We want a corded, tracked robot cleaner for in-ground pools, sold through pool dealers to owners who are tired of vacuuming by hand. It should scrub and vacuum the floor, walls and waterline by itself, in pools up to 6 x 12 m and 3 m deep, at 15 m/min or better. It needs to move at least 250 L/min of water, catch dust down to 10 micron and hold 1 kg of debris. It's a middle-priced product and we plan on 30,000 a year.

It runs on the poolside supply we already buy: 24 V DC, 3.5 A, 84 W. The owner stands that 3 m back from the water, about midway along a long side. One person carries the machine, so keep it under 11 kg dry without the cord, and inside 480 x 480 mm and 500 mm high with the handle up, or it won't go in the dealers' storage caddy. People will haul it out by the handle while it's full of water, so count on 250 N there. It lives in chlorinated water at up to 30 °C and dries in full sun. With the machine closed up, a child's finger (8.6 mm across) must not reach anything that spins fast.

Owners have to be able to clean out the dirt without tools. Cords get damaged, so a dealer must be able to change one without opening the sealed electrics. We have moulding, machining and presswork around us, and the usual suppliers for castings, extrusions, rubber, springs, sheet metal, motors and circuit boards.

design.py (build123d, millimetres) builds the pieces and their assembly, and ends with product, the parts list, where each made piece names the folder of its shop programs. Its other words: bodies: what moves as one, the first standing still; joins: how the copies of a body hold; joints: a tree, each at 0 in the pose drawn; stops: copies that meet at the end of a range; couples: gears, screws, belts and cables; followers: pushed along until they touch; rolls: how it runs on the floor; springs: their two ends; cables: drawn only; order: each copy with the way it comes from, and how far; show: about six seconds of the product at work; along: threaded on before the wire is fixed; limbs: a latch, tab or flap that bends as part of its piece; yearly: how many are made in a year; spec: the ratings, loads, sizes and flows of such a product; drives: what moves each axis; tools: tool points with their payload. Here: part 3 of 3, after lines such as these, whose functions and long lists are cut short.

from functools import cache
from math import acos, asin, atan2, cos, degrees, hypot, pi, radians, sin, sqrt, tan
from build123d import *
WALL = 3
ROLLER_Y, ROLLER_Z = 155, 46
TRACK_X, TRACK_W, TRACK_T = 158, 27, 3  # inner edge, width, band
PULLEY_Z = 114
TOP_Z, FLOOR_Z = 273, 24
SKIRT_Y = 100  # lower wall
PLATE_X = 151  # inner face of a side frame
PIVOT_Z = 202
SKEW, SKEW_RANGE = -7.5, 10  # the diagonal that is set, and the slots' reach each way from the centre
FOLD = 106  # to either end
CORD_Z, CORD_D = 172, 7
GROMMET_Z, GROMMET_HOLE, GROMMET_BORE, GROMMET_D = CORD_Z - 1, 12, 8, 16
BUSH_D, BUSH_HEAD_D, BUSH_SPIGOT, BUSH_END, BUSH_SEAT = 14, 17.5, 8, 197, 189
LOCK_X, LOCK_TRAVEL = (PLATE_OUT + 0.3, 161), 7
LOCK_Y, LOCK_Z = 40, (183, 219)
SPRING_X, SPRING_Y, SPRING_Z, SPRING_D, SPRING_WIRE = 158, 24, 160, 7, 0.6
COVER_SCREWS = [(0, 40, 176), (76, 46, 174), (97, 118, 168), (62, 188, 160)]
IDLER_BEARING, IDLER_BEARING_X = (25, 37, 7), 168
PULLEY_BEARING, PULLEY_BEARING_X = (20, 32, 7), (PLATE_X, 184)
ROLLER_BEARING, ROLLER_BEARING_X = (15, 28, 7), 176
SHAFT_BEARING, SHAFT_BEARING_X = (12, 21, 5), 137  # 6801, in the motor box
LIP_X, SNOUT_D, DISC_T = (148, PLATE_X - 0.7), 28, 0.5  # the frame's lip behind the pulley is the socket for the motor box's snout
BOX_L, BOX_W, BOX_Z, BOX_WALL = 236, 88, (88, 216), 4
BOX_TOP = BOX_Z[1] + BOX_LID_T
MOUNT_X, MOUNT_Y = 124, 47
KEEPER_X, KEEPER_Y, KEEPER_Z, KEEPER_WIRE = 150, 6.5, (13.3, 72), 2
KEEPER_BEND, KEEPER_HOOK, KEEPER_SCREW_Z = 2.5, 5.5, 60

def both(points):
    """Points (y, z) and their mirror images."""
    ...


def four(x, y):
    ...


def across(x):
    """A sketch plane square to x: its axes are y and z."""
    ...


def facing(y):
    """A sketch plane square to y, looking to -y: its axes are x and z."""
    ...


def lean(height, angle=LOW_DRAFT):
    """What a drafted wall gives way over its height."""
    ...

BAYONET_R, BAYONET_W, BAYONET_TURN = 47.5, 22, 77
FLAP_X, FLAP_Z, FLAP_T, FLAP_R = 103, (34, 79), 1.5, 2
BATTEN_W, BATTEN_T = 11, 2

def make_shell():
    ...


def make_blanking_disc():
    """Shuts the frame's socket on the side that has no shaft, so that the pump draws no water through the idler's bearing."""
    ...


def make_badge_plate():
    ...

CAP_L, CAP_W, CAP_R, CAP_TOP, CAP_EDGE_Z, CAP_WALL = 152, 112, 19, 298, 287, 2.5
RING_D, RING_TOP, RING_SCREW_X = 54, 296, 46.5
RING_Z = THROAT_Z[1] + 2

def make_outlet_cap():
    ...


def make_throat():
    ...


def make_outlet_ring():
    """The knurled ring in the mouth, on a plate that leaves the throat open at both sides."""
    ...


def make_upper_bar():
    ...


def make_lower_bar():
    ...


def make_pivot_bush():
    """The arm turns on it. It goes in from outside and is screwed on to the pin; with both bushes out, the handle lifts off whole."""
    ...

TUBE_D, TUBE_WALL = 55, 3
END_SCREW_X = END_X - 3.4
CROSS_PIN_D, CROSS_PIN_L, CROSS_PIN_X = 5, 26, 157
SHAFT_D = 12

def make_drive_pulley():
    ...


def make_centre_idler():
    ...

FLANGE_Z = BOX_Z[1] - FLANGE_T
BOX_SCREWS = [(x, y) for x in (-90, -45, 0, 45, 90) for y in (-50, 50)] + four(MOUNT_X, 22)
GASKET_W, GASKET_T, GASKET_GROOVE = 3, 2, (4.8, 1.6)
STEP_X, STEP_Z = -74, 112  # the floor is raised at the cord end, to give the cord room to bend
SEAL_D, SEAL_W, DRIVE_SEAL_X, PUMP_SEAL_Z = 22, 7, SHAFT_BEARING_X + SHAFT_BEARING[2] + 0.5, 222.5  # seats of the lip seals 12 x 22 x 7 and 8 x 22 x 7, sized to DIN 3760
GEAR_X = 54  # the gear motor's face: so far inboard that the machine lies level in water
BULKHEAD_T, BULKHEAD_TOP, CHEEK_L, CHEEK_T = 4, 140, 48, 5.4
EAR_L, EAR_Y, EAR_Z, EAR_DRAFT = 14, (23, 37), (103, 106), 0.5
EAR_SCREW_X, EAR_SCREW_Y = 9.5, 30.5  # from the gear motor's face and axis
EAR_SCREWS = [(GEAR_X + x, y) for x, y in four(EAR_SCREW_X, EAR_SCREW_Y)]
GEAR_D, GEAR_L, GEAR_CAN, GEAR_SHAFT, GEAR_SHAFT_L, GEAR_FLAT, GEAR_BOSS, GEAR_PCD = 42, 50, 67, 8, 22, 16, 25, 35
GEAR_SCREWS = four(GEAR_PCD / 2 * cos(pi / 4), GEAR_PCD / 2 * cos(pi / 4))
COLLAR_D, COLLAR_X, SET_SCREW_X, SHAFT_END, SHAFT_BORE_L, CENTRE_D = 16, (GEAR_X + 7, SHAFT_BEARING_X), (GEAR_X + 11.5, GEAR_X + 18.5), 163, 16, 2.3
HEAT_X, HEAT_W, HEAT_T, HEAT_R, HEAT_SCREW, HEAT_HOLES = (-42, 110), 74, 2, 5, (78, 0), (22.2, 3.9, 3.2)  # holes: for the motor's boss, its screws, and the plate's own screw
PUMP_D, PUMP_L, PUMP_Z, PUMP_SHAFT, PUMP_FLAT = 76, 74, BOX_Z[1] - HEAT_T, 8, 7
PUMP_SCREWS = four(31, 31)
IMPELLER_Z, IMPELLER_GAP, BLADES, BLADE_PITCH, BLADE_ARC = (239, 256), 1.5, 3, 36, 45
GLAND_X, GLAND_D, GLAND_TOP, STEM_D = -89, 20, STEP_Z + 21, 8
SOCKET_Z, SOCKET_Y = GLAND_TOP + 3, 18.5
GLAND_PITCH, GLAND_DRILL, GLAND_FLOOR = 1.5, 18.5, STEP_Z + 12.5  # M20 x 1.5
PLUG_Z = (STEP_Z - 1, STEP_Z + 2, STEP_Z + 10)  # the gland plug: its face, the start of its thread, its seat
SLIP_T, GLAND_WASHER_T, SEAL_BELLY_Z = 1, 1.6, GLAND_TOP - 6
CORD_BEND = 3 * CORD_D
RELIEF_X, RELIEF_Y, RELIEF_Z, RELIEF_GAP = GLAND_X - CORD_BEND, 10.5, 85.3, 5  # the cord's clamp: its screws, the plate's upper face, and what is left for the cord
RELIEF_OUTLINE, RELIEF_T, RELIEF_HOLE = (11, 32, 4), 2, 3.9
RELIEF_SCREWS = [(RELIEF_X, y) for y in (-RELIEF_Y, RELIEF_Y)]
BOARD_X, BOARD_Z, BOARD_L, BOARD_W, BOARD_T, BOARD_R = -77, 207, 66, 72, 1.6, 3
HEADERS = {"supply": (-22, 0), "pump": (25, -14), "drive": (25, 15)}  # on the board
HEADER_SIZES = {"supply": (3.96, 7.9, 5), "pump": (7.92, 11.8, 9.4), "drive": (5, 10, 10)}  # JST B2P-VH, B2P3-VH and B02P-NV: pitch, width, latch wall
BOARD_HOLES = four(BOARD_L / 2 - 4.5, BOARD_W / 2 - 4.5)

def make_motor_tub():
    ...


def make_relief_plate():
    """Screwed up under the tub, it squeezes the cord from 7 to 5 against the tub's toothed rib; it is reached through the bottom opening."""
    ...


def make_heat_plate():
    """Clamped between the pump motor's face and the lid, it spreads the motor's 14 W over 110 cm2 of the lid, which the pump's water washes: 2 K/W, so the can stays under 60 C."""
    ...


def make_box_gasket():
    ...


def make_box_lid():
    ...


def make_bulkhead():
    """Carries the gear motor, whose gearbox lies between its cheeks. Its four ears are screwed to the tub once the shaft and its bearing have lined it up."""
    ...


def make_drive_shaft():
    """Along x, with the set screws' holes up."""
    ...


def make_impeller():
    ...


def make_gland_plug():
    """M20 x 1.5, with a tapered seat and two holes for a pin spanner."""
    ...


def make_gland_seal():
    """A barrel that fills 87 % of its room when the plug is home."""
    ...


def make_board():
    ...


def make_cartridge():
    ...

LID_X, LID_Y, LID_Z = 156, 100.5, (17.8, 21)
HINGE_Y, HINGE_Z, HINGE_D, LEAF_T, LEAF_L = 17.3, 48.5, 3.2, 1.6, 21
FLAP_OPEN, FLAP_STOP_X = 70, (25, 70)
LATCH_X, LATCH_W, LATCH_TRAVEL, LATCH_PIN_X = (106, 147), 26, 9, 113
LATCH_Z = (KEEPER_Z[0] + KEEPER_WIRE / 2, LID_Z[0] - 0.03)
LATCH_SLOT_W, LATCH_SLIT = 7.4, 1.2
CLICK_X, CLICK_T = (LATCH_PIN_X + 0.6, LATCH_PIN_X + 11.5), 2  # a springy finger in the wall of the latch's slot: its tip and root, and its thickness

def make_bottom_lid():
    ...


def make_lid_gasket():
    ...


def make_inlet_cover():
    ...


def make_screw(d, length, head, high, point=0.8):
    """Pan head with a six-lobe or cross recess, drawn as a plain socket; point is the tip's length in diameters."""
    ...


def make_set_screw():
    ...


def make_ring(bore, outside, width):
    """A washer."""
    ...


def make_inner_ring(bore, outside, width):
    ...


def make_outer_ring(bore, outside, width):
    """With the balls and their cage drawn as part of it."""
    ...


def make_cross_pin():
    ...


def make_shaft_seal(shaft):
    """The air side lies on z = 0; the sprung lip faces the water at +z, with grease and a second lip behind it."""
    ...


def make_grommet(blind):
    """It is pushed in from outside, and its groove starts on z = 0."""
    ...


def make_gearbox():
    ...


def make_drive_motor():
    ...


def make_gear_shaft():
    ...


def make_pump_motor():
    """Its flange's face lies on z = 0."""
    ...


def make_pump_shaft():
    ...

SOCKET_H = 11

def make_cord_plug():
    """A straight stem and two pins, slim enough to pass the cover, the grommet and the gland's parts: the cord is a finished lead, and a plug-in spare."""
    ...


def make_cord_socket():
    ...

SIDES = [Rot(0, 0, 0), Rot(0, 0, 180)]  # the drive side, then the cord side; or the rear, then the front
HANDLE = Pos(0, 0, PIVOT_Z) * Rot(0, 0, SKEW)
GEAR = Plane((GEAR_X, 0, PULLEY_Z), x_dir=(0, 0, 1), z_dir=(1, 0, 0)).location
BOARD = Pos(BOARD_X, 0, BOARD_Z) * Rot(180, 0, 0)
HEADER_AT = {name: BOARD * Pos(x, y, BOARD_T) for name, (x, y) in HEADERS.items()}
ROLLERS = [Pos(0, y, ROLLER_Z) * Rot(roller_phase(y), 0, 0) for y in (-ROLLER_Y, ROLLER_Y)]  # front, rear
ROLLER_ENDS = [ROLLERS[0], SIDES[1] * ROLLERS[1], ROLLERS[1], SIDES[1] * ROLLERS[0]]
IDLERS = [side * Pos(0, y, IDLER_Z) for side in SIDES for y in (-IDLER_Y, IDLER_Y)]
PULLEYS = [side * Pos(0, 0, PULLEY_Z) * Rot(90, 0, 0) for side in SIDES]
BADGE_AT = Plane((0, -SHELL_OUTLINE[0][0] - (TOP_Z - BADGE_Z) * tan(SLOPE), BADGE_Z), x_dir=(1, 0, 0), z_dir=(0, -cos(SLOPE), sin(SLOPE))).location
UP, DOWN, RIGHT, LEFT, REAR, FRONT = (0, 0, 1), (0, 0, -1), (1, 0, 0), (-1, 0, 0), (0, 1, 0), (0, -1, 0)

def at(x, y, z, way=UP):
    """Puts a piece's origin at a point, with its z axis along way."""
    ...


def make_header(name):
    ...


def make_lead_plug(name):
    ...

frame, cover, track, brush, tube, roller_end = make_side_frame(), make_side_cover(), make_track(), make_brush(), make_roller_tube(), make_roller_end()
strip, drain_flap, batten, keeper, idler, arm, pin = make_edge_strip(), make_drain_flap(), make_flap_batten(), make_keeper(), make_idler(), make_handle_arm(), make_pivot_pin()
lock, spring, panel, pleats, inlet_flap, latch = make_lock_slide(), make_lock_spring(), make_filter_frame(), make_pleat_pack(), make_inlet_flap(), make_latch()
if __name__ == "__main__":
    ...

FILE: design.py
    small, medium, large, long = make_screw(2.9, 9.5, 5.5, 2.4), make_screw(3.5, 13, 6.6, 2.9), make_screw(4.2, 16, 8, 3.5), make_screw(4.2, 22, 8, 3.5)
    machine_screw, bush, m3_washer, m5_washer = make_screw(4, 10, 8, 3.1, 0.12), make_pivot_bush(), make_ring(3.2, 9, 0.8), make_ring(5.3, 15, 1)
    idler_rings, pulley_rings, roller_rings = ((make_inner_ring(*size), make_outer_ring(*size)) for size in (IDLER_BEARING, PULLEY_BEARING, ROLLER_BEARING))
    idler_seats = [place * at(IDLER_BEARING_X, 0, 0, RIGHT) for place in IDLERS]
    pulley_seats = [place * at(x, 0, 0, RIGHT) for place in PULLEYS for x in PULLEY_BEARING_X][1:]  # the shaft stands in for the first
    roller_seats = [place * at(ROLLER_BEARING_X, 0, 0, RIGHT) for place in ROLLER_ENDS]
    shaft_seat = at(SHAFT_BEARING_X, 0, PULLEY_Z, RIGHT)
    set_screw, ring_screw, keeper_face = make_set_screw(), make_screw(2.9, 19, 5.5, 2.4), KEEPER_X - KEEPER_WIRE / 2
    assembly = Compound(children=[
        Location((0, 0, 0)) * make_shell(),  # Shell-1
        *[side * frame for side in SIDES],  # Side frame
        *[side * cover for side in SIDES],  # Side cover
        *[side * at(x - WALL, *place, LEFT) * large for side in SIDES for y, z, x in COVER_SCREWS for place in both([(y, z)])],  # Cover screw
        *[side * strip for side in SIDES],  # Edge strip
        *[side * facing(SKIRT_Y + FLAP_T).location * drain_flap for side in SIDES],  # Drain flap
        *[side * facing(SKIRT_Y + FLAP_T + BATTEN_T).location * batten for side in SIDES],  # Flap batten
        BADGE_AT * make_badge_plate(),  # Badge plate-1
        at(PLATE_X, 0, GROMMET_Z, RIGHT) * make_grommet(True),  # Blind grommet-1
        at(-PLATE_X, 0, GROMMET_Z, LEFT) * make_grommet(False),  # Cord grommet-1
        at(-LIP_X[1], 0, PULLEY_Z, LEFT) * make_blanking_disc(),  # Blanking disc-1
        *[side * keeper for side in SIDES],  # Keeper
        *[side * at(keeper_face, 0, KEEPER_SCREW_Z, LEFT) * m5_washer for side in SIDES],  # Keeper washer
        *[side * at(keeper_face - 1, 0, KEEPER_SCREW_Z, LEFT) * medium for side in SIDES],  # Keeper screw
        Location((0, 0, 0)) * make_outlet_cap(),  # Outlet cap-1
        Location((0, 0, 0)) * make_throat(),  # Throat-1
        Location((0, 0, 0)) * make_outlet_ring(),  # Outlet ring-1
        *[side * at(RING_SCREW_X, 0, RING_Z + 2) * ring_screw for side in SIDES],  # Ring screw
        HANDLE * make_upper_bar(),  # Upper bar-1
        HANDLE * make_lower_bar(),  # Lower bar-1
        *[HANDLE * side * arm for side in SIDES],  # Handle arm
        *[HANDLE * side * pin for side in SIDES],  # Pivot pin
        *[HANDLE * side * bush for side in SIDES],  # Pivot bush
        *[HANDLE * side * at(BUSH_SEAT, 0, 0, RIGHT) * long for side in SIDES],  # Pivot screw
        *[side * lock for side in SIDES],  # Lock slide
        *[side * Pos(SPRING_X, y, SPRING_Z) * spring for side in SIDES for y in (-SPRING_Y, SPRING_Y)],  # Lock spring
        *[side * across(TRACK_X).location * track for side in SIDES],  # Track
        PULLEYS[0] * make_drive_pulley(),  # Drive pulley-1
        PULLEYS[1] * make_centre_idler(),  # Centre idler-1
        *[seat * pulley_rings[0] for seat in pulley_seats],  # Pulley bearing inner
        *[seat * pulley_rings[1] for seat in pulley_seats],  # Pulley bearing outer
        *[place * idler for place in IDLERS],  # Idler
        *[seat * idler_rings[0] for seat in idler_seats],  # Idler bearing inner
        *[seat * idler_rings[1] for seat in idler_seats],  # Idler bearing outer
        *[place * tube for place in ROLLERS],  # Roller tube
        *[place * brush for place in ROLLERS],  # Brush
        *[place * roller_end for place in ROLLER_ENDS],  # Roller end
        *[place * at(END_SCREW_X, s * TUBE_D / 2, 0, (0, s, 0)) * small for place in ROLLER_ENDS for s in (1, -1)],  # Roller screw
        *[seat * roller_rings[0] for seat in roller_seats],  # Roller bearing inner
        *[seat * roller_rings[1] for seat in roller_seats],  # Roller bearing outer
        Location((0, 0, 0)) * make_motor_tub(),  # Motor tub-1
        Pos(0, 0, BOX_Z[1] - GASKET_GROOVE[1]) * make_box_gasket(),  # Box gasket-1
        Location((0, 0, 0)) * make_box_lid(),  # Box lid-1
        *[at(x, y, BOX_TOP) * medium for x, y in BOX_SCREWS],  # Box screw
        *[at(x, y, FLANGE_Z, DOWN) * long for x, y in four(MOUNT_X, MOUNT_Y)],  # Mounting screw
        Location((0, 0, 0)) * make_bulkhead(),  # Bulkhead-1
        *[at(x, y, EAR_Z[1] - lean(EAR_SCREW_X, EAR_DRAFT)) * medium for x, y in EAR_SCREWS],  # Bulkhead screw
        GEAR * make_gearbox(),  # Gearbox-1
        GEAR * make_drive_motor(),  # Drive motor-1
        GEAR * make_gear_shaft(),  # Gear shaft-1
        *[GEAR * at(x, y, BULKHEAD_T) * machine_screw for x, y in GEAR_SCREWS],  # Gear screw
        Pos(0, 0, PULLEY_Z) * make_drive_shaft(),  # Drive shaft-1
        *[at(x, 0, PULLEY_Z + COLLAR_D / 2) * set_screw for x in SET_SCREW_X],  # Set screw
        at(CROSS_PIN_X, 0, PULLEY_Z - CROSS_PIN_L / 2) * make_cross_pin(),  # Cross pin-1
        shaft_seat * make_inner_ring(*SHAFT_BEARING),  # Shaft bearing inner-1
        shaft_seat * make_outer_ring(*SHAFT_BEARING),  # Shaft bearing outer-1
        at(DRIVE_SEAL_X, 0, PULLEY_Z, RIGHT) * make_shaft_seal(SHAFT_D),  # Drive seal-1
        at(0, 0, PUMP_SEAL_Z) * make_shaft_seal(PUMP_SHAFT),  # Pump seal-1
        Pos(0, 0, PUMP_Z) * make_heat_plate(),  # Heat plate-1
        at(*HEAT_SCREW, PUMP_Z, DOWN) * small,  # Plate screw-1
        Pos(0, 0, PUMP_Z) * make_pump_motor(),  # Pump motor-1
        Pos(0, 0, PUMP_Z) * make_pump_shaft(),  # Pump shaft-1
        *[at(x, y, PUMP_Z - 3, DOWN) * medium for x, y in PUMP_SCREWS],  # Pump screw
        Location((0, 0, 0)) * make_impeller(),  # Impeller-1
        at(0, 0, IMPELLER_Z[1]) * machine_screw,  # Impeller screw-1
        BOARD * make_board(),  # Board-1
        *[BOARD * at(x, y, BOARD_T) * small for x, y in BOARD_HOLES],  # Board screw
        HEADER_AT["supply"] * make_header("supply"),  # Header-1
        HEADER_AT["pump"] * make_header("pump"),  # Pump header-1
        HEADER_AT["drive"] * make_header("drive"),  # Drive header-1
        HEADER_AT["supply"] * make_lead_plug("supply"),  # Lead plug-1
        HEADER_AT["pump"] * make_lead_plug("pump"),  # Pump lead plug-1
        HEADER_AT["drive"] * make_lead_plug("drive"),  # Drive lead plug-1
        Pos(GLAND_X, 0, GLAND_TOP - GLAND_WASHER_T) * make_ring(8.4, 16, GLAND_WASHER_T),  # Gland washer-1
        Pos(GLAND_X, 0, 0) * make_gland_seal(),  # Gland seal-1
        Pos(GLAND_X, 0, PLUG_Z[2]) * make_ring(11, 18, SLIP_T),  # Slip washer-1
        Pos(GLAND_X, 0, 0) * make_gland_plug(),  # Gland plug-1
        Pos(GLAND_X, 0, 0) * make_cord_socket(),  # Cord socket-1
        *[at(GLAND_X, y, SOCKET_Z + 2) * small for y in (SOCKET_Y, -SOCKET_Y)],  # Socket screw
        Pos(GLAND_X, 0, 0) * make_cord_plug(),  # Cord plug-1
        Pos(RELIEF_X, 0, RELIEF_Z - RELIEF_T) * make_relief_plate(),  # Relief plate-1
        *[at(x, y, RELIEF_Z - RELIEF_T, DOWN) * medium for x, y in RELIEF_SCREWS],  # Relief screw
        Location((0, 0, 0)) * make_cartridge(),  # Cartridge-1
        *[side * panel for side in SIDES],  # Filter frame
        *[side * pleats for side in SIDES],  # Pleat pack
        Location((0, 0, 0)) * make_bottom_lid(),  # Bottom lid-1
        Pos(0, 0, LID_Z[1]) * make_lid_gasket(),  # Lid gasket-1
        Location((0, 0, 0)) * make_inlet_cover(),  # Inlet cover-1
        *[side * Pos(0, HINGE_Y, HINGE_Z) * inlet_flap for side in SIDES],  # Inlet flap
        *[side * latch for side in SIDES],  # Latch
        *[side * at(LATCH_PIN_X, 0, LATCH_Z[0] - 0.2, DOWN) * m3_washer for side in SIDES],  # Latch washer
        *[side * at(LATCH_PIN_X, 0, LATCH_Z[0] - 1, DOWN) * small for side in SIDES],  # Latch screw
    ])


# ---------------------------------------------------------------- product
def n(name, *numbers):
    """Copies by their numbers."""
    return [f"{name}-{k}" for k in numbers]


def every(name, count):
    return n(name, *range(1, count + 1))


def made(name, material, finish, **more):
    return {name: {"folder": name.lower().replace(" ", "_"), "material": material, "finish": finish, **more}}


def bought(names, what, **more):
    return {name: {"bought": what, **more} for name in names.split(", ")}


def bearing(name, number, size, grams):
    what = f"acetal ball bearing {number} with stainless 316 balls, {size[0]} x {size[1]} x {size[2]}, runs wet"
    return {f"{name} bearing {ring}": {"bought": what, "material": "acetal (POM)", "finish": "white plastic", "grams": g} for ring, g in zip(("inner", "outer"), grams)}


def thread(male, d, pitch, start, end):
    return {"male": male, "d": d, "pitch": pitch, "from": list(start), "to": list(end)}


def put(copies, way=None, travel=0, **more):
    return {"put": [copies] if isinstance(copies, str) else copies, **({"from": list(way), "travel": travel} if way else {}), **more}


def way_of(place, way):
    return tuple(round(c, 6) for c in (place * Pos(*way)).position - place.position)


def hinge(name, point, axis=RIGHT, on="frame", **more):
    return {"name": name, "type": "hinge", "on": on, "moves": name, "at": list(point), "axis": list(axis), **more}


def slide(name, point, axis, limits, on="frame", **more):
    return {"name": name, "type": "slide", "on": on, "moves": name, "at": list(point), "axis": list(axis), "range": limits, **more}


def lead(d, finish, *points):
    return {"d": d, "finish": finish, "through": [["frame", list(point), list(way)] for point, way in points]}


def plug_end(name, pole):
    (x, y), (pitch, _, _) = HEADERS[name], HEADER_SIZES[name]
    return (BOARD_X + x, -y + pole * pitch / 2, BOARD_Z - BOARD_T - 16.5), UP


def service_loop(z, pole):
    """Half a turn of spare lead in the cord end of the box."""
    z += 1.1 * pole
    return ((-84, 30, z), LEFT), ((-106, 0, z + 1), FRONT), ((-84, -30, z + 2), RIGHT)


BLACK, BLUE, WHITE, GREY, PALE, BEIGE = "#111113 plastic", "#0f4fa8 plastic", "#dddce6 plastic", "#b4b5b8 plastic", "#e4e4e0 plastic", "#b9b39c plastic"
STAINLESS = {"material": "stainless steel 316", "finish": "stainless steel"}
GEAR_MOTOR = "planetary gear motor 42 mm, 24 V, 2.3 A, 110 rpm, 2.7 N m"
PUMP_MOTOR = "brushed DC motor 76 mm, 24 V, 2.9 A, 2900 rpm, 0.18 N m, with thermal cut-out, flanged, 8 mm hard-chromed stainless shaft"
SHAFT_SEAL = "rotary shaft seal {} x 22 x 7, twin-lip pressure type for 1 bar at 3000 rpm, greased, nbr, stainless spring"
OUT = (RIGHT, LEFT)
PIVOT_AXIS = way_of(HANDLE, RIGHT)
IDLER_NAMES = ["idler right front", "idler right rear", "idler left rear", "idler left front"]
UNLOCKED = {"lock right": -LOCK_TRAVEL, "lock left": -LOCK_TRAVEL}
UNLATCHED = {"latch right": LATCH_TRAVEL, "latch left": LATCH_TRAVEL}
CONNECTORS = [("Header-1", "Lead plug-1"), ("Pump header-1", "Pump lead plug-1"), ("Drive header-1", "Drive lead plug-1")]
CLAMP_Z, RISER_X = RELIEF_Z + RELIEF_GAP / 2, RELIEF_X - CORD_BEND  # the cord's way


def side_steps(k):
    """Pulleys, track, lock and cover of one side: 0 is the drive side."""
    out, wheel, idlers = OUT[k], ("Drive pulley-1", "Centre idler-1")[k], (2 * k + 1, 2 * k + 2)
    rings = lambda name, i: n(f"{name} bearing inner", i) + n(f"{name} bearing outer", i)
    steps = [{"group": f"pulley {k + 1}", "steps": [put(wheel), *[put(rings("Pulley", 2), RIGHT, 15)] * k, put(rings("Pulley", 2 * k + 1), out, 15)]}, put(f"@pulley {k + 1}", out, 50)]
    for i in idlers:
        steps += [{"group": f"idler {i}", "steps": [put(f"Idler-{i}"), put(rings("Idler", i), out, 25)]}, put(f"@idler {i}", out, 40)]
    screws = [place for y, z, _ in COVER_SCREWS for place in both([(y, z)])]
    return steps + [put(f"Track-{k + 1}", out, 45),
                    {"group": f"lock {k + 1}", "steps": [put(f"Lock slide-{k + 1}"), put(n("Lock spring", *idlers), DOWN, 10)]}, put(f"@lock {k + 1}", out, 30),
                    {"group": f"cover {k + 1}", "steps": [put(f"Side cover-{k + 1}"), put(f"Pivot pin-{k + 1}", way_of(HANDLE, OUT[1 - k]), 50)]}, put(f"@cover {k + 1}", out, 100),
                    *[put(f"Cover screw-{7 * k + i}", path=[[-55 * out[0], 0, 0], *[[0, -0.4 * y * out[0], 0]] * (abs(y) > 80), [0, 0, -z - 10]]) for i, (y, z) in enumerate(screws, 1)]]


def roller_steps(k):
    steps = [put(f"Roller tube-{k + 1}"), put(f"Brush-{k + 1}", in_place="wound")]
    for i, out in zip((2 * k + 1, 2 * k + 2), OUT):
        steps += [put(f"Roller end-{i}", out, 25), put([f"Roller bearing inner-{i}", f"Roller bearing outer-{i}"], out, 15)]
        steps += [put(f"Roller screw-{2 * i - j}", way_of(ROLLER_ENDS[i - 1], way), 15) for j, way in ((1, REAR), (0, FRONT))]
    return [{"group": f"roller {k + 1}", "steps": steps}, put(f"@roller {k + 1}", path=[[32, 0, 0], [0, (-90, 90)[k], 0]])]


product = {
    "name": "Robotic in-ground pool cleaner",
    "yearly": 30000,
    "pieces": {
        **made("Shell", "ABS", BLACK), **made("Side frame", "ABS", BLUE), **made("Side cover", "ASA", WHITE),
        **made("Edge strip", "PVC", BLACK), **made("Flap batten", "ABS", GREY), **made("Badge plate", "PET", "#b9bcc2 plastic"), **made("Blanking disc", "PET", BLACK),
        **made("Drain flap", "PVC", GREY, flexible=True),  # plasticised
        **made("Keeper", "stainless steel 316", "stainless steel"),  # half-hard wire
        **made("Outlet cap", "ABS", BLACK), **made("Throat", "ABS", BLACK), **made("Outlet ring", "ABS", BLACK),
        **made("Upper bar", "ASA", BLUE), **made("Lower bar", "ASA", BLUE), **made("Handle arm", "ASA", BLUE),
        **made("Pivot pin", "acetal (POM)", BLUE), **made("Pivot bush", "acetal (POM)", BLUE), **made("Lock slide", "acetal (POM)", BLUE),
        **made("Lock spring", "stainless steel 316", "stainless steel"),
        **made("Track", "TPU", BEIGE), **made("Drive pulley", "acetal (POM)", PALE), **made("Centre idler", "acetal (POM)", PALE), **made("Idler", "acetal (POM)", PALE),
        **made("Roller tube", "PVC", "#232325 plastic"), **made("Roller end", "acetal (POM)", PALE),
        **made("Brush", "TPE", "#29292c rubber"),
        **made("Motor tub", "PBT-GF30", BLACK, threads=[thread(False, GLAND_D, GLAND_PITCH, (GLAND_X, 0, STEP_Z), (GLAND_X, 0, PLUG_Z[2]))]),
        **made("Box lid", "PBT-GF30", BLACK), **made("Box gasket", "rubber NBR", "black rubber"), **made("Bulkhead", "zinc", "zinc"),
        **made("Drive shaft", "stainless steel 316", "stainless steel"), **made("Impeller", "PP-GF30", BLACK), **made("Board", "FR4", "green"),
        **made("Gland plug", "acetal (POM)", PALE, threads=[thread(True, GLAND_D, GLAND_PITCH, (0, 0, PLUG_Z[1]), (0, 0, PLUG_Z[2]))]), **made("Gland seal", "rubber NBR", "black rubber"),
        **made("Heat plate", "aluminium 5052-H32", "aluminium"), **made("Relief plate", "stainless steel 316", "stainless steel"),
        **made("Cartridge", "ABS", BLACK), **made("Filter frame", "ABS", BLACK),
        **made("Bottom lid", "ABS", GREY), **made("Inlet cover", "ABS", GREY), **made("Latch", "acetal (POM)", GREY),
        **made("Lid gasket", "foam", "black foam"),  # semi-closed-cell EPDM, 5 kPa as squeezed, which is 42 N on the 84 cm2 that touch it
        **made("Inlet flap", "PP-GF30", GREY),  # filled, so that it sinks shut under water
        **bought("Pleat pack", "pleated polyester filter medium, 5 micron, 0.33 m2", material="polyester fabric", finish="white fabric", grams=95),
        **bought("Roller screw, Board screw, Socket screw, Plate screw, Latch screw", "TAPPING 2.9x9.5", **STAINLESS), **bought("Ring screw", "TAPPING 2.9x19", **STAINLESS),
        **bought("Keeper screw, Box screw, Pump screw, Bulkhead screw, Relief screw", "TAPPING 3.5x13", **STAINLESS),
        **bought("Cover screw", "TAPPING 4.2x16", **STAINLESS), **bought("Mounting screw, Pivot screw", "TAPPING 4.2x22", **STAINLESS),
        # These go in with thread locker, which has no join of its own here
        **bought("Gear screw, Impeller screw", "ISO7045 M4x10", **STAINLESS), **bought("Set screw", "ISO4026 M4x5", **STAINLESS),
        **bought("Cross pin", f"ISO2338 {CROSS_PIN_D}x{CROSS_PIN_L}", **STAINLESS), **bought("Gland washer", "ISO7089 M8", **STAINLESS),
        **bought("Slip washer", "shim washer 11 x 18 x 1, stainless", grams=1.3, **STAINLESS), **bought("Keeper washer", "large washer ISO7093 M5, 15 x 1, stainless", grams=1.2, **STAINLESS),
        **bought("Latch washer", "large washer ISO7093 M3, 9 x 0.8, stainless", grams=0.4, **STAINLESS),
        **bearing("Idler", 6805, IDLER_BEARING, (2, 8)), **bearing("Pulley", 6804, PULLEY_BEARING, (1.5, 6.5)), **bearing("Roller", 6902, ROLLER_BEARING, (1.2, 6)),
        **{f"Shaft bearing {ring}": {"bought": "stainless ball bearing 6801-2RS, 12 x 21 x 5", "grams": grams, **STAINLESS} for ring, grams in (("inner", 2), ("outer", 4))},
        **bought("Drive seal", SHAFT_SEAL.format(SHAFT_D), material="rubber", finish="black rubber", grams=4),
        **bought("Pump seal", SHAFT_SEAL.format(PUMP_SHAFT), material="rubber", finish="black rubber", grams=5.1),
        **bought("Cord grommet", "push-in grommet, EPDM, bore 8, for a 12 mm hole in a 3 mm wall", material="rubber", finish="black rubber", grams=1),
        **bought("Blind grommet", "push-in blind grommet, EPDM, for a 12 mm hole in a 3 mm wall", material="rubber", finish="black rubber", grams=1),
        **bought("Gearbox", GEAR_MOTOR, material="steel and zinc", finish="steel", grams=350, threads=[thread(False, 4, 0.7, (x, y, 0), (x, y, -8)) for x, y in GEAR_SCREWS]),
        **bought("Drive motor", GEAR_MOTOR, material="zinc steel", finish="grey zinc steel", grams=340), **bought("Gear shaft", GEAR_MOTOR, material="steel C45", finish="steel", grams=11.8),
        **bought("Pump motor", PUMP_MOTOR, material="zinc steel", finish="grey zinc steel", grams=1400),
        **bought("Pump shaft", PUMP_MOTOR, grams=25, threads=[thread(False, 4, 0.7, (0, 0, IMPELLER_Z[1] - 3 - PUMP_Z), (0, 0, IMPELLER_Z[1] - 13 - PUMP_Z))], **STAINLESS),
        **bought("Header, Lead plug", "keyed wire-to-board connector JST VH, 2 poles, 10 A", material="PA6", finish="white plastic", grams=1),
        **bought("Pump header, Pump lead plug", "keyed wire-to-board connector JST B2P3-VH with VHR-3N, 2 poles at 7.92 pitch, 10 A", material="PA6", finish="white plastic", grams=1),
        **bought("Drive header, Drive lead plug", "keyed wire-to-board connector JST NV, 2 poles at 5 pitch, 10 A", material="PA6", finish="white plastic", grams=1),

        **bought("Cord plug", "straight plug 8 mm, 2 pins, 24 V 8 A, moulded on the cord", material="PVC", finish="white plastic", grams=2.5),
        **bought("Cord socket", "flanged socket, 2 poles, polarised, 24 V 8 A", material="PA6", finish="black plastic", grams=3),
    },
    "bodies": {
        "frame": ["Shell-1"],
        "drive": ["Drive pulley-1", "Drive shaft-1", "Gear shaft-1", *every("Set screw", 2), "Cross pin-1", "Shaft bearing inner-1", "Pulley bearing inner-1"],
        "centre idler": ["Centre idler-1", *n("Pulley bearing inner", 2, 3)],
        **{name: [f"Idler-{k + 1}", f"Idler bearing outer-{k + 1}"] for k, name in enumerate(IDLER_NAMES)},
        **{name: [f"Roller tube-{k + 1}", f"Brush-{k + 1}", *n("Roller end", 2 * k + 1, 2 * k + 2), *n("Roller bearing outer", 2 * k + 1, 2 * k + 2), *n("Roller screw", *range(4 * k + 1, 4 * k + 5))]
           for k, name in enumerate(("front roller", "rear roller"))},
        "impeller": ["Impeller-1", "Pump shaft-1", "Impeller screw-1"],
        "lock right": ["Lock slide-1"], "lock left": ["Lock slide-2"],
        "handle setting": [*every("Pivot pin", 2), *every("Pivot bush", 2), *every("Pivot screw", 2)],
        "handle": ["Upper bar-1", "Lower bar-1", *every("Handle arm", 2)],
        "cartridge": ["Cartridge-1", *every("Filter frame", 2), *every("Pleat pack", 2)],
        "lid": ["Bottom lid-1", "Lid gasket-1", "Inlet cover-1", *every("Latch washer", 2), *every("Latch screw", 2)],
        "latch right": ["Latch-1"], "latch left": ["Latch-2"], "rear flap": ["Inlet flap-1"], "front flap": ["Inlet flap-2"],
    },
    "joins": [
        *[["Shell-1", copy, "glue"] for copy in (*every("Side frame", 2), *every("Edge strip", 2), *every("Flap batten", 2), "Badge plate-1")],
        ["Blanking disc-1", "Side frame-2", "glue"], ["Blind grommet-1", "Side frame-1", "snap"], ["Cord grommet-1", "Side frame-2", "snap"],
        ["Throat-1", "Outlet cap-1", "glue"], ["Throat-1", "Shell-1", "snap"],
        ["Upper bar-1", "Lower bar-1", "weld"], *[[f"Handle arm-{k}", half, "glue"] for k in (1, 2) for half in ("Upper bar-1", "Lower bar-1")],
        *[[f"Pulley bearing inner-{k}", ("Drive pulley-1", "Centre idler-1")[k > 1], "press"] for k in (1, 2, 3)], ["Shaft bearing outer-1", "Motor tub-1", "press"],
        *[[f"Idler bearing outer-{k}", f"Idler-{k}", "press"] for k in range(1, 5)], *[[f"Roller bearing outer-{k}", f"Roller end-{k}", "press"] for k in range(1, 5)],
        *[[f"Brush-{k}", f"Roller tube-{k}", "snap"] for k in (1, 2)],
        ["Cross pin-1", "Drive shaft-1", "press"], ["Drive seal-1", "Motor tub-1", "press"], ["Pump seal-1", "Box lid-1", "press"], ["Cord plug-1", "Gland seal-1", "press"],
        *[[header, "Board-1", "solder"] for header, _ in CONNECTORS],
        *[[f"Pleat pack-{k}", f"Filter frame-{k}", "glue"] for k in (1, 2)], *[[f"Filter frame-{k}", "Cartridge-1", "snap"] for k in (1, 2)], ["Lid gasket-1", "Bottom lid-1", "glue"], ["Inlet cover-1", "Bottom lid-1", "snap"],
    ],
    "joints": [
        hinge("drive", (TRACK_X, 0, PULLEY_Z)), hinge("centre idler", (-TRACK_X, 0, PULLEY_Z)),
        *[hinge(name, (place * Pos(IDLER_BEARING_X, 0, 0)).position) for name, place in zip(IDLER_NAMES, IDLERS)],
        hinge("front roller", (0, -ROLLER_Y, ROLLER_Z)), hinge("rear roller", (0, ROLLER_Y, ROLLER_Z)),
        hinge("impeller", (0, 0, PUMP_Z), UP),
        *[slide(name, (s * SPRING_X, 0, PIVOT_Z), UP, [-LOCK_TRAVEL, 0]) for name, s in zip(UNLOCKED, (1, -1))],
        hinge("handle setting", (0, 0, PIVOT_Z), UP, range=[-SKEW_RANGE - SKEW, SKEW_RANGE - SKEW], after=UNLOCKED, holds_by=["Lock slide-1", "Pivot pin-1"]),
        hinge("handle", (0, 0, PIVOT_Z), PIVOT_AXIS, "handle setting", range=[-FOLD, FOLD], holds_by="posed"),
        slide("lid", (0, 0, LID_Z[1]), DOWN, [0, 200], after=UNLATCHED, comes_out=True, lifted=True, holds_by=["Latch-1", "Keeper-1"]),
        slide("cartridge", (0, 0, FLOOR_Z), DOWN, [0, 175], after={**UNLATCHED, "lid": 200}, comes_out=True, lifted=True, holds_by=["Lid gasket-1", "Cartridge-1"]),
        *[slide(name, (s * LATCH_PIN_X, 0, LATCH_Z[0]), (-s, 0, 0), [0, LATCH_TRAVEL], "lid", holds_by=[f"Latch-{k}", "Bottom lid-1"]) for k, name, s in ((1, "latch right", 1), (2, "latch left", -1))],
        *[hinge(name, (0, s * HINGE_Y, HINGE_Z), (s, 0, 0), "lid", range=[0, FLAP_OPEN], holds_by="load") for name, s in (("rear flap", 1), ("front flap", -1))],
    ],
    "stops": [
        *[{"joint": name, "at": value, "between": [f"Lock slide-{k + 1}", f"Side frame-{k + 1}"]} for k, name in enumerate(UNLOCKED) for value in (0, -LOCK_TRAVEL)],
        *[{"joint": "handle setting", "at": value - SKEW, "between": ["Pivot pin-1", "Side cover-1"]} for value in (-SKEW_RANGE, SKEW_RANGE)],
        *[{"joint": "handle", "at": value, "between": ["Handle arm-1", "Pivot pin-1"]} for value in (-FOLD, FOLD)],
        *[{"joint": name, "at": value, "between": [f"Latch-{k + 1}", "Bottom lid-1"]} for k, name in enumerate(UNLATCHED) for value in (0, LATCH_TRAVEL)],
        *[{"joint": name, "at": value, "between": [f"Inlet flap-{k + 1}", seat]} for k, name in enumerate(("rear flap", "front flap")) for value, seat in ((0, "Bottom lid-1"), (FLAP_OPEN, "Inlet cover-1"))],
    ],
    "limbs": [{"name": f"{name} finger", "of": f"Latch-{k + 1}", "box": [[CLICK_X[0] - LATCH_SLIT / 2, 0, LATCH_Z[0] - 0.1], [CLICK_X[1] - 1, LATCH_SLOT_W / 2 + CLICK_T + LATCH_SLIT / 2, LID_Z[0]]],
               "at": [s * CLICK_X[1], s * (LATCH_SLOT_W + CLICK_T) / 2, LATCH_Z[0]], "axis": list(DOWN), "range": [0, 6]} for k, (name, s) in enumerate(zip(UNLATCHED, (1, -1)))],
    "followers": [{"joint": f"{name} finger", "between": [f"Latch-{k + 1}", "Bottom lid-1"], "toward": -1} for k, name in enumerate(UNLATCHED)],
    "couples": [
        {"follows": "front roller", "drive": "drive", "between": ["Roller end-1", "Drive pulley-1"], "belt": "Track-1"},
        {"follows": "rear roller", "drive": "drive", "between": ["Roller end-3", "Drive pulley-1"], "belt": "Track-1"},
        *[{"follows": IDLER_NAMES[k], "drive": "drive", "between": [f"Idler-{k + 1}", "Drive pulley-1"], "belt": "Track-1", "crossed": True} for k in (0, 1)],
        {"follows": "centre idler", "drive": "front roller", "between": ["Centre idler-1", "Roller end-2"], "belt": "Track-2"},
        {"follows": IDLER_NAMES[2], "drive": "rear roller", "between": ["Idler-3", "Roller end-4"], "belt": "Track-2", "crossed": True},
        {"follows": IDLER_NAMES[3], "drive": "front roller", "between": ["Idler-4", "Roller end-2"], "belt": "Track-2", "crossed": True},
    ],
    "rolls": {"along": list(FRONT), "wheels": [["front roller", "Brush-1"], ["rear roller", "Brush-2"]], "driven_by": "front roller"},
    "drives": [
        # At two thirds duty the pulley makes 75 rpm; through 15 to 18 teeth the rollers make 62.5 rpm, which is 18 m/min on the brushes. The current limit sets the peak.
        {"joint": "drive", "by": ["Gearbox-1", "Gear shaft-1"], "rated": 2.7, "peak": 3, "speed": 450, "brake": False},
        # At 2900 rpm the impeller takes 0.135 N m and lifts 284 L/min against 4.3 kPa; with the seal's 0.02 that is 86 % of the rating.
        {"joint": "impeller", "by": ["Pump motor-1", "Pump shaft-1"], "rated": 0.18, "peak": 0.38, "speed": 17400, "brake": False},
    ],
    "tools": [{"on": "Bottom lid-1", "at": [0, 0, LID_Z[0]], "payload_kg": 1}],  # the inlet, and a cartridge full of debris
    "springs": [{"copy": f"Lock spring-{2 * k + i + 1}", "from": ["frame", [s * SPRING_X, s * y, SPRING_Z]], "to": [name, [s * SPRING_X, s * y, LOCK_Z[0]]]}
                for k, (name, s) in enumerate(zip(UNLOCKED, (1, -1))) for i, y in enumerate((-SPRING_Y, SPRING_Y))],
    # Rails: 24 V DC, 3.5 A running, from the poolside supply through the floating cord, its plug and socket at the gland, and J1, behind a 6.3 A fuse; 5 V, 20 mA, and 3.3 V, 1 mA, from the board's regulators.
    # Pump motor, 2.5 A: low-side switch Q1 with its shunt, through J2 and its red and black lead. The shunt also tells when the pump runs dry.
    # Pin 1 of J1 (white) and of J2 (red) is plus, and black is minus; so wired, the pump turns anticlockwise from above.
    # Drive motor, 1 A running and limited to 2.7 A: bridge U3, through J3 and its blue and yellow lead. The bridge reports its current: a second at the limit is a jam, and the controller backs off or stops.
    # The controller adds up what both motors draw from the supply and keeps the sum within 3.5 A, by cutting the drive's duty first and then the pump's.
    # J1, J2 and J3 each have a pitch of their own, so no lead's plug meets both posts of another's header.
    # An accelerometer on the board reads the pitch, and 45 degrees for half a second is a wall; a thermistor stops both motors if the box's air passes 70 C.
    # There is no brake, encoder or stop button: the supply's switch and the cycle timer cut both drives.
    # The supply and drive leads have a service loop and are about 190 long, so that they can be plugged in with the box's lid held 110 over the tub.
    "cables": [
        lead(CORD_D, "#2b2b2d rubber", ((GLAND_X, 0, PLUG_Z[0]), DOWN), ((RELIEF_X, 0, CLAMP_Z), LEFT), ((RISER_X, 0, CLAMP_Z + CORD_BEND), UP), ((RISER_X, 0, GROMMET_Z - CORD_BEND), UP),
             ((RISER_X - CORD_BEND, 0, GROMMET_Z), LEFT), ((-190, 0, CORD_Z), LEFT),
             ((-238, -6, 145), (-0.72, -0.1, -0.68)), ((-262, -10, 119), (-0.65, -0.1, -0.75))),
        lead(11, "#2b2b2d rubber", ((-262, -10, 119), (-0.65, -0.1, -0.75)), ((-296, -14, 82), (-0.65, -0.05, -0.75))),
        lead(9, "grey rubber", ((-296, -14, 82), (-0.65, -0.05, -0.75)), ((-345, -16, 25), (-0.75, 0, -0.65)), ((-400, -10, 4.5), (-0.98, 0.2, 0))),
        *[lead(2, finish, ((GLAND_X, 2 * pole, SOCKET_Z + SOCKET_H), UP), *service_loop(166, pole), ((-74, -10, 174 + pole), (-0.6, 0.8, 0.1)), plug_end("supply", pole)) for pole, finish in ((-1, "white rubber"), (1, "black rubber"))],
        *[lead(2, finish, ((-PUMP_D / 2 - 5, 5 * pole, PUMP_Z + 12 - PUMP_L), LEFT), ((-54, 9 + 4 * pole, 170), UP), plug_end("pump", pole)) for pole, finish in ((-1, "red rubber"), (1, "black rubber"))],
        *[lead(2, finish, ((GEAR_X - GEAR_L - GEAR_CAN - 4, 13.8 * pole, PULLEY_Z + 1.9), UP), ((-64, 8 + 6 * pole, 140), (0, 0.6, 0.8)), *service_loop(152, pole), plug_end("drive", pole)) for pole, finish in ((1, "blue rubber"), (-1, "yellow rubber"))],
    ],
    "order": [
        put("Shell-1"), put(every("Edge strip", 2), DOWN, 15), put("Badge plate-1", way_of(BADGE_AT, UP), 5),
        *[put(f"{name}-{k}", way, 10) for k, way in ((1, REAR), (2, FRONT)) for name in ("Drain flap", "Flap batten")],
        put("Side frame-1", RIGHT, 30), put("Side frame-2", LEFT, 30),
        put("Blind grommet-1", RIGHT, 10), put("Cord grommet-1", LEFT, 10), put("Blanking disc-1", LEFT, 15),
        # The first cover goes on before the rollers, so that its stubs and its track hold them while the second side is built
        *side_steps(1), *roller_steps(0), *roller_steps(1), *side_steps(0),
        {"group": "motor box", "steps": [
            put("Motor tub-1"),
            {"group": "gear motor", "steps": [put("Bulkhead-1"), put(["Gearbox-1", "Drive motor-1", "Gear shaft-1"], LEFT, 70), put(every("Gear screw", 4), RIGHT, 15)]}, put("@gear motor", UP, 125),
            put("Drive shaft-1", RIGHT, 100), put(["Shaft bearing inner-1", "Shaft bearing outer-1"], RIGHT, 35), put(every("Bulkhead screw", 4), UP, 20), put(every("Set screw", 2), UP, 10),
            put("Drive seal-1", RIGHT, 30), put("Cross pin-1", UP, 30),
            put("Cord socket-1", UP, 100), put(every("Socket screw", 2), UP, 15), put("Box gasket-1", UP, 10),
            {"group": "pump", "steps": [
                put("Box lid-1"), put("Pump seal-1", UP, 15), put("Heat plate-1", DOWN, 15), put("Plate screw-1", DOWN, 15), put(["Pump motor-1", "Pump shaft-1"], DOWN, 60), put(every("Pump screw", 4), DOWN, 20),
                {"group": "controller", "steps": [put("Board-1"), *[put([header, plug], DOWN, 10) for header, plug in CONNECTORS]]}, put("@controller", DOWN, 15), put(every("Board screw", 4), DOWN, 15),
                put("Impeller-1", UP, 20), put("Impeller screw-1", UP, 15)]}, put("@pump", UP, 110),
            put(every("Box screw", len(BOX_SCREWS)), UP, 20)]},
        put("@motor box", path=[[-16.5, 0, 0], [0, 0, -250]]), put(every("Mounting screw", 4), DOWN, 30),
        # The finished cord comes in through cover and grommet, takes the gland's parts over its plug, and is plugged in; then the gland is tightened and the cord clamped
        *[put(copy, DOWN, 45) for copy in ("Gland washer-1", "Gland seal-1", "Cord plug-1", "Slip washer-1", "Gland plug-1", "Relief plate-1")], put(every("Relief screw", 2), DOWN, 20),
        *[put(f"{name}-{k}", OUT[2 - k], 20) for k in (1, 2) for name in ("Keeper", "Keeper washer", "Keeper screw")],
        {"group": "outlet", "steps": [put("Outlet cap-1"), put("Throat-1", DOWN, 15)]},
        put("@outlet", UP, 45, turn={"at": [0, 0, TOP_Z], "axis": list(UP), "angle": BAYONET_TURN}),
        put("Outlet ring-1", UP, 20), put(every("Ring screw", 2), UP, 25),  # after the twist, which these screws lock
        {"group": "handle", "steps": [put("Lower bar-1"), put("Upper bar-1", UP, 20), *[put(f"Handle arm-{k + 1}", way_of(HANDLE, OUT[k]), 15) for k in (0, 1)]]}, put("@handle", UP, 120),
        *[put(f"{name}-{k + 1}", way_of(HANDLE, OUT[k]), 40) for k in (0, 1) for name in ("Pivot bush", "Pivot screw")],
        {"group": "cartridge", "steps": [put("Cartridge-1"), *[step for k, way in ((1, FRONT), (2, REAR)) for step in (
            {"group": f"panel {k}", "steps": [put(f"Filter frame-{k}"), put(f"Pleat pack-{k}", way, 20)]}, put(f"@panel {k}", DOWN, 180))]]}, put("@cartridge", DOWN, 200),
        {"group": "lid", "steps": [put("Bottom lid-1"), put("Lid gasket-1", UP, 35), put(every("Inlet flap", 2), UP, 30), put("Inlet cover-1", UP, 10)]}, put("@lid", DOWN, 50),
        *[put(f"Latch-{k + 1}", path=[[-LATCH_TRAVEL * OUT[k][0], 0, 0], [0, 0, -10]]) for k in (0, 1)], put(every("Latch washer", 2), DOWN, 10), put(every("Latch screw", 2), DOWN, 15),
    ],
    "show": [
        {"move": {**UNLOCKED}, "seconds": 0.3}, {"move": {"handle setting": -2 * SKEW}, "seconds": 0.6}, {"move": {"lock right": 0, "lock left": 0}, "seconds": 0.3},
        {"move": {"impeller": 720, "rear flap": 60, "front flap": 60}, "seconds": 0.6, "steady": True},
        {"move": {"drive": 540, "impeller": 3600, "handle": -20}, "seconds": 2, "steady": True}, {"move": {"drive": 0, "impeller": 6480, "handle": 20}, "seconds": 2, "steady": True},
        {"move": {"handle": 0, "rear flap": 0, "front flap": 0}, "seconds": 0.4},
    ],
    # The tub's 0.3 bar act from outside. The flow's bore is the widest grit that passes; its narrowest section is 2250 mm2, at the outlet
    "spec": {"size": [410, 400, None], "grams": 9600, "volts": 24, "watts": 84,
             "loads": [{"on": "Lower bar-1", "newtons": 250, "way": list(UP)}, {"joint": "drive", "newton_metres": 3}, {"in": "Motor tub-1", "bar": 0.3}],  # lifted full of water; stalled; 3 m deep
             "flows": [{"of": "water", "bar": 0.05, "in": [50, 0, LID_Z[1]], "out": [0, 35, CAP_TOP - 8], "open": {"rear flap": 60, "front flap": 60}, "bore": 2}]},
}
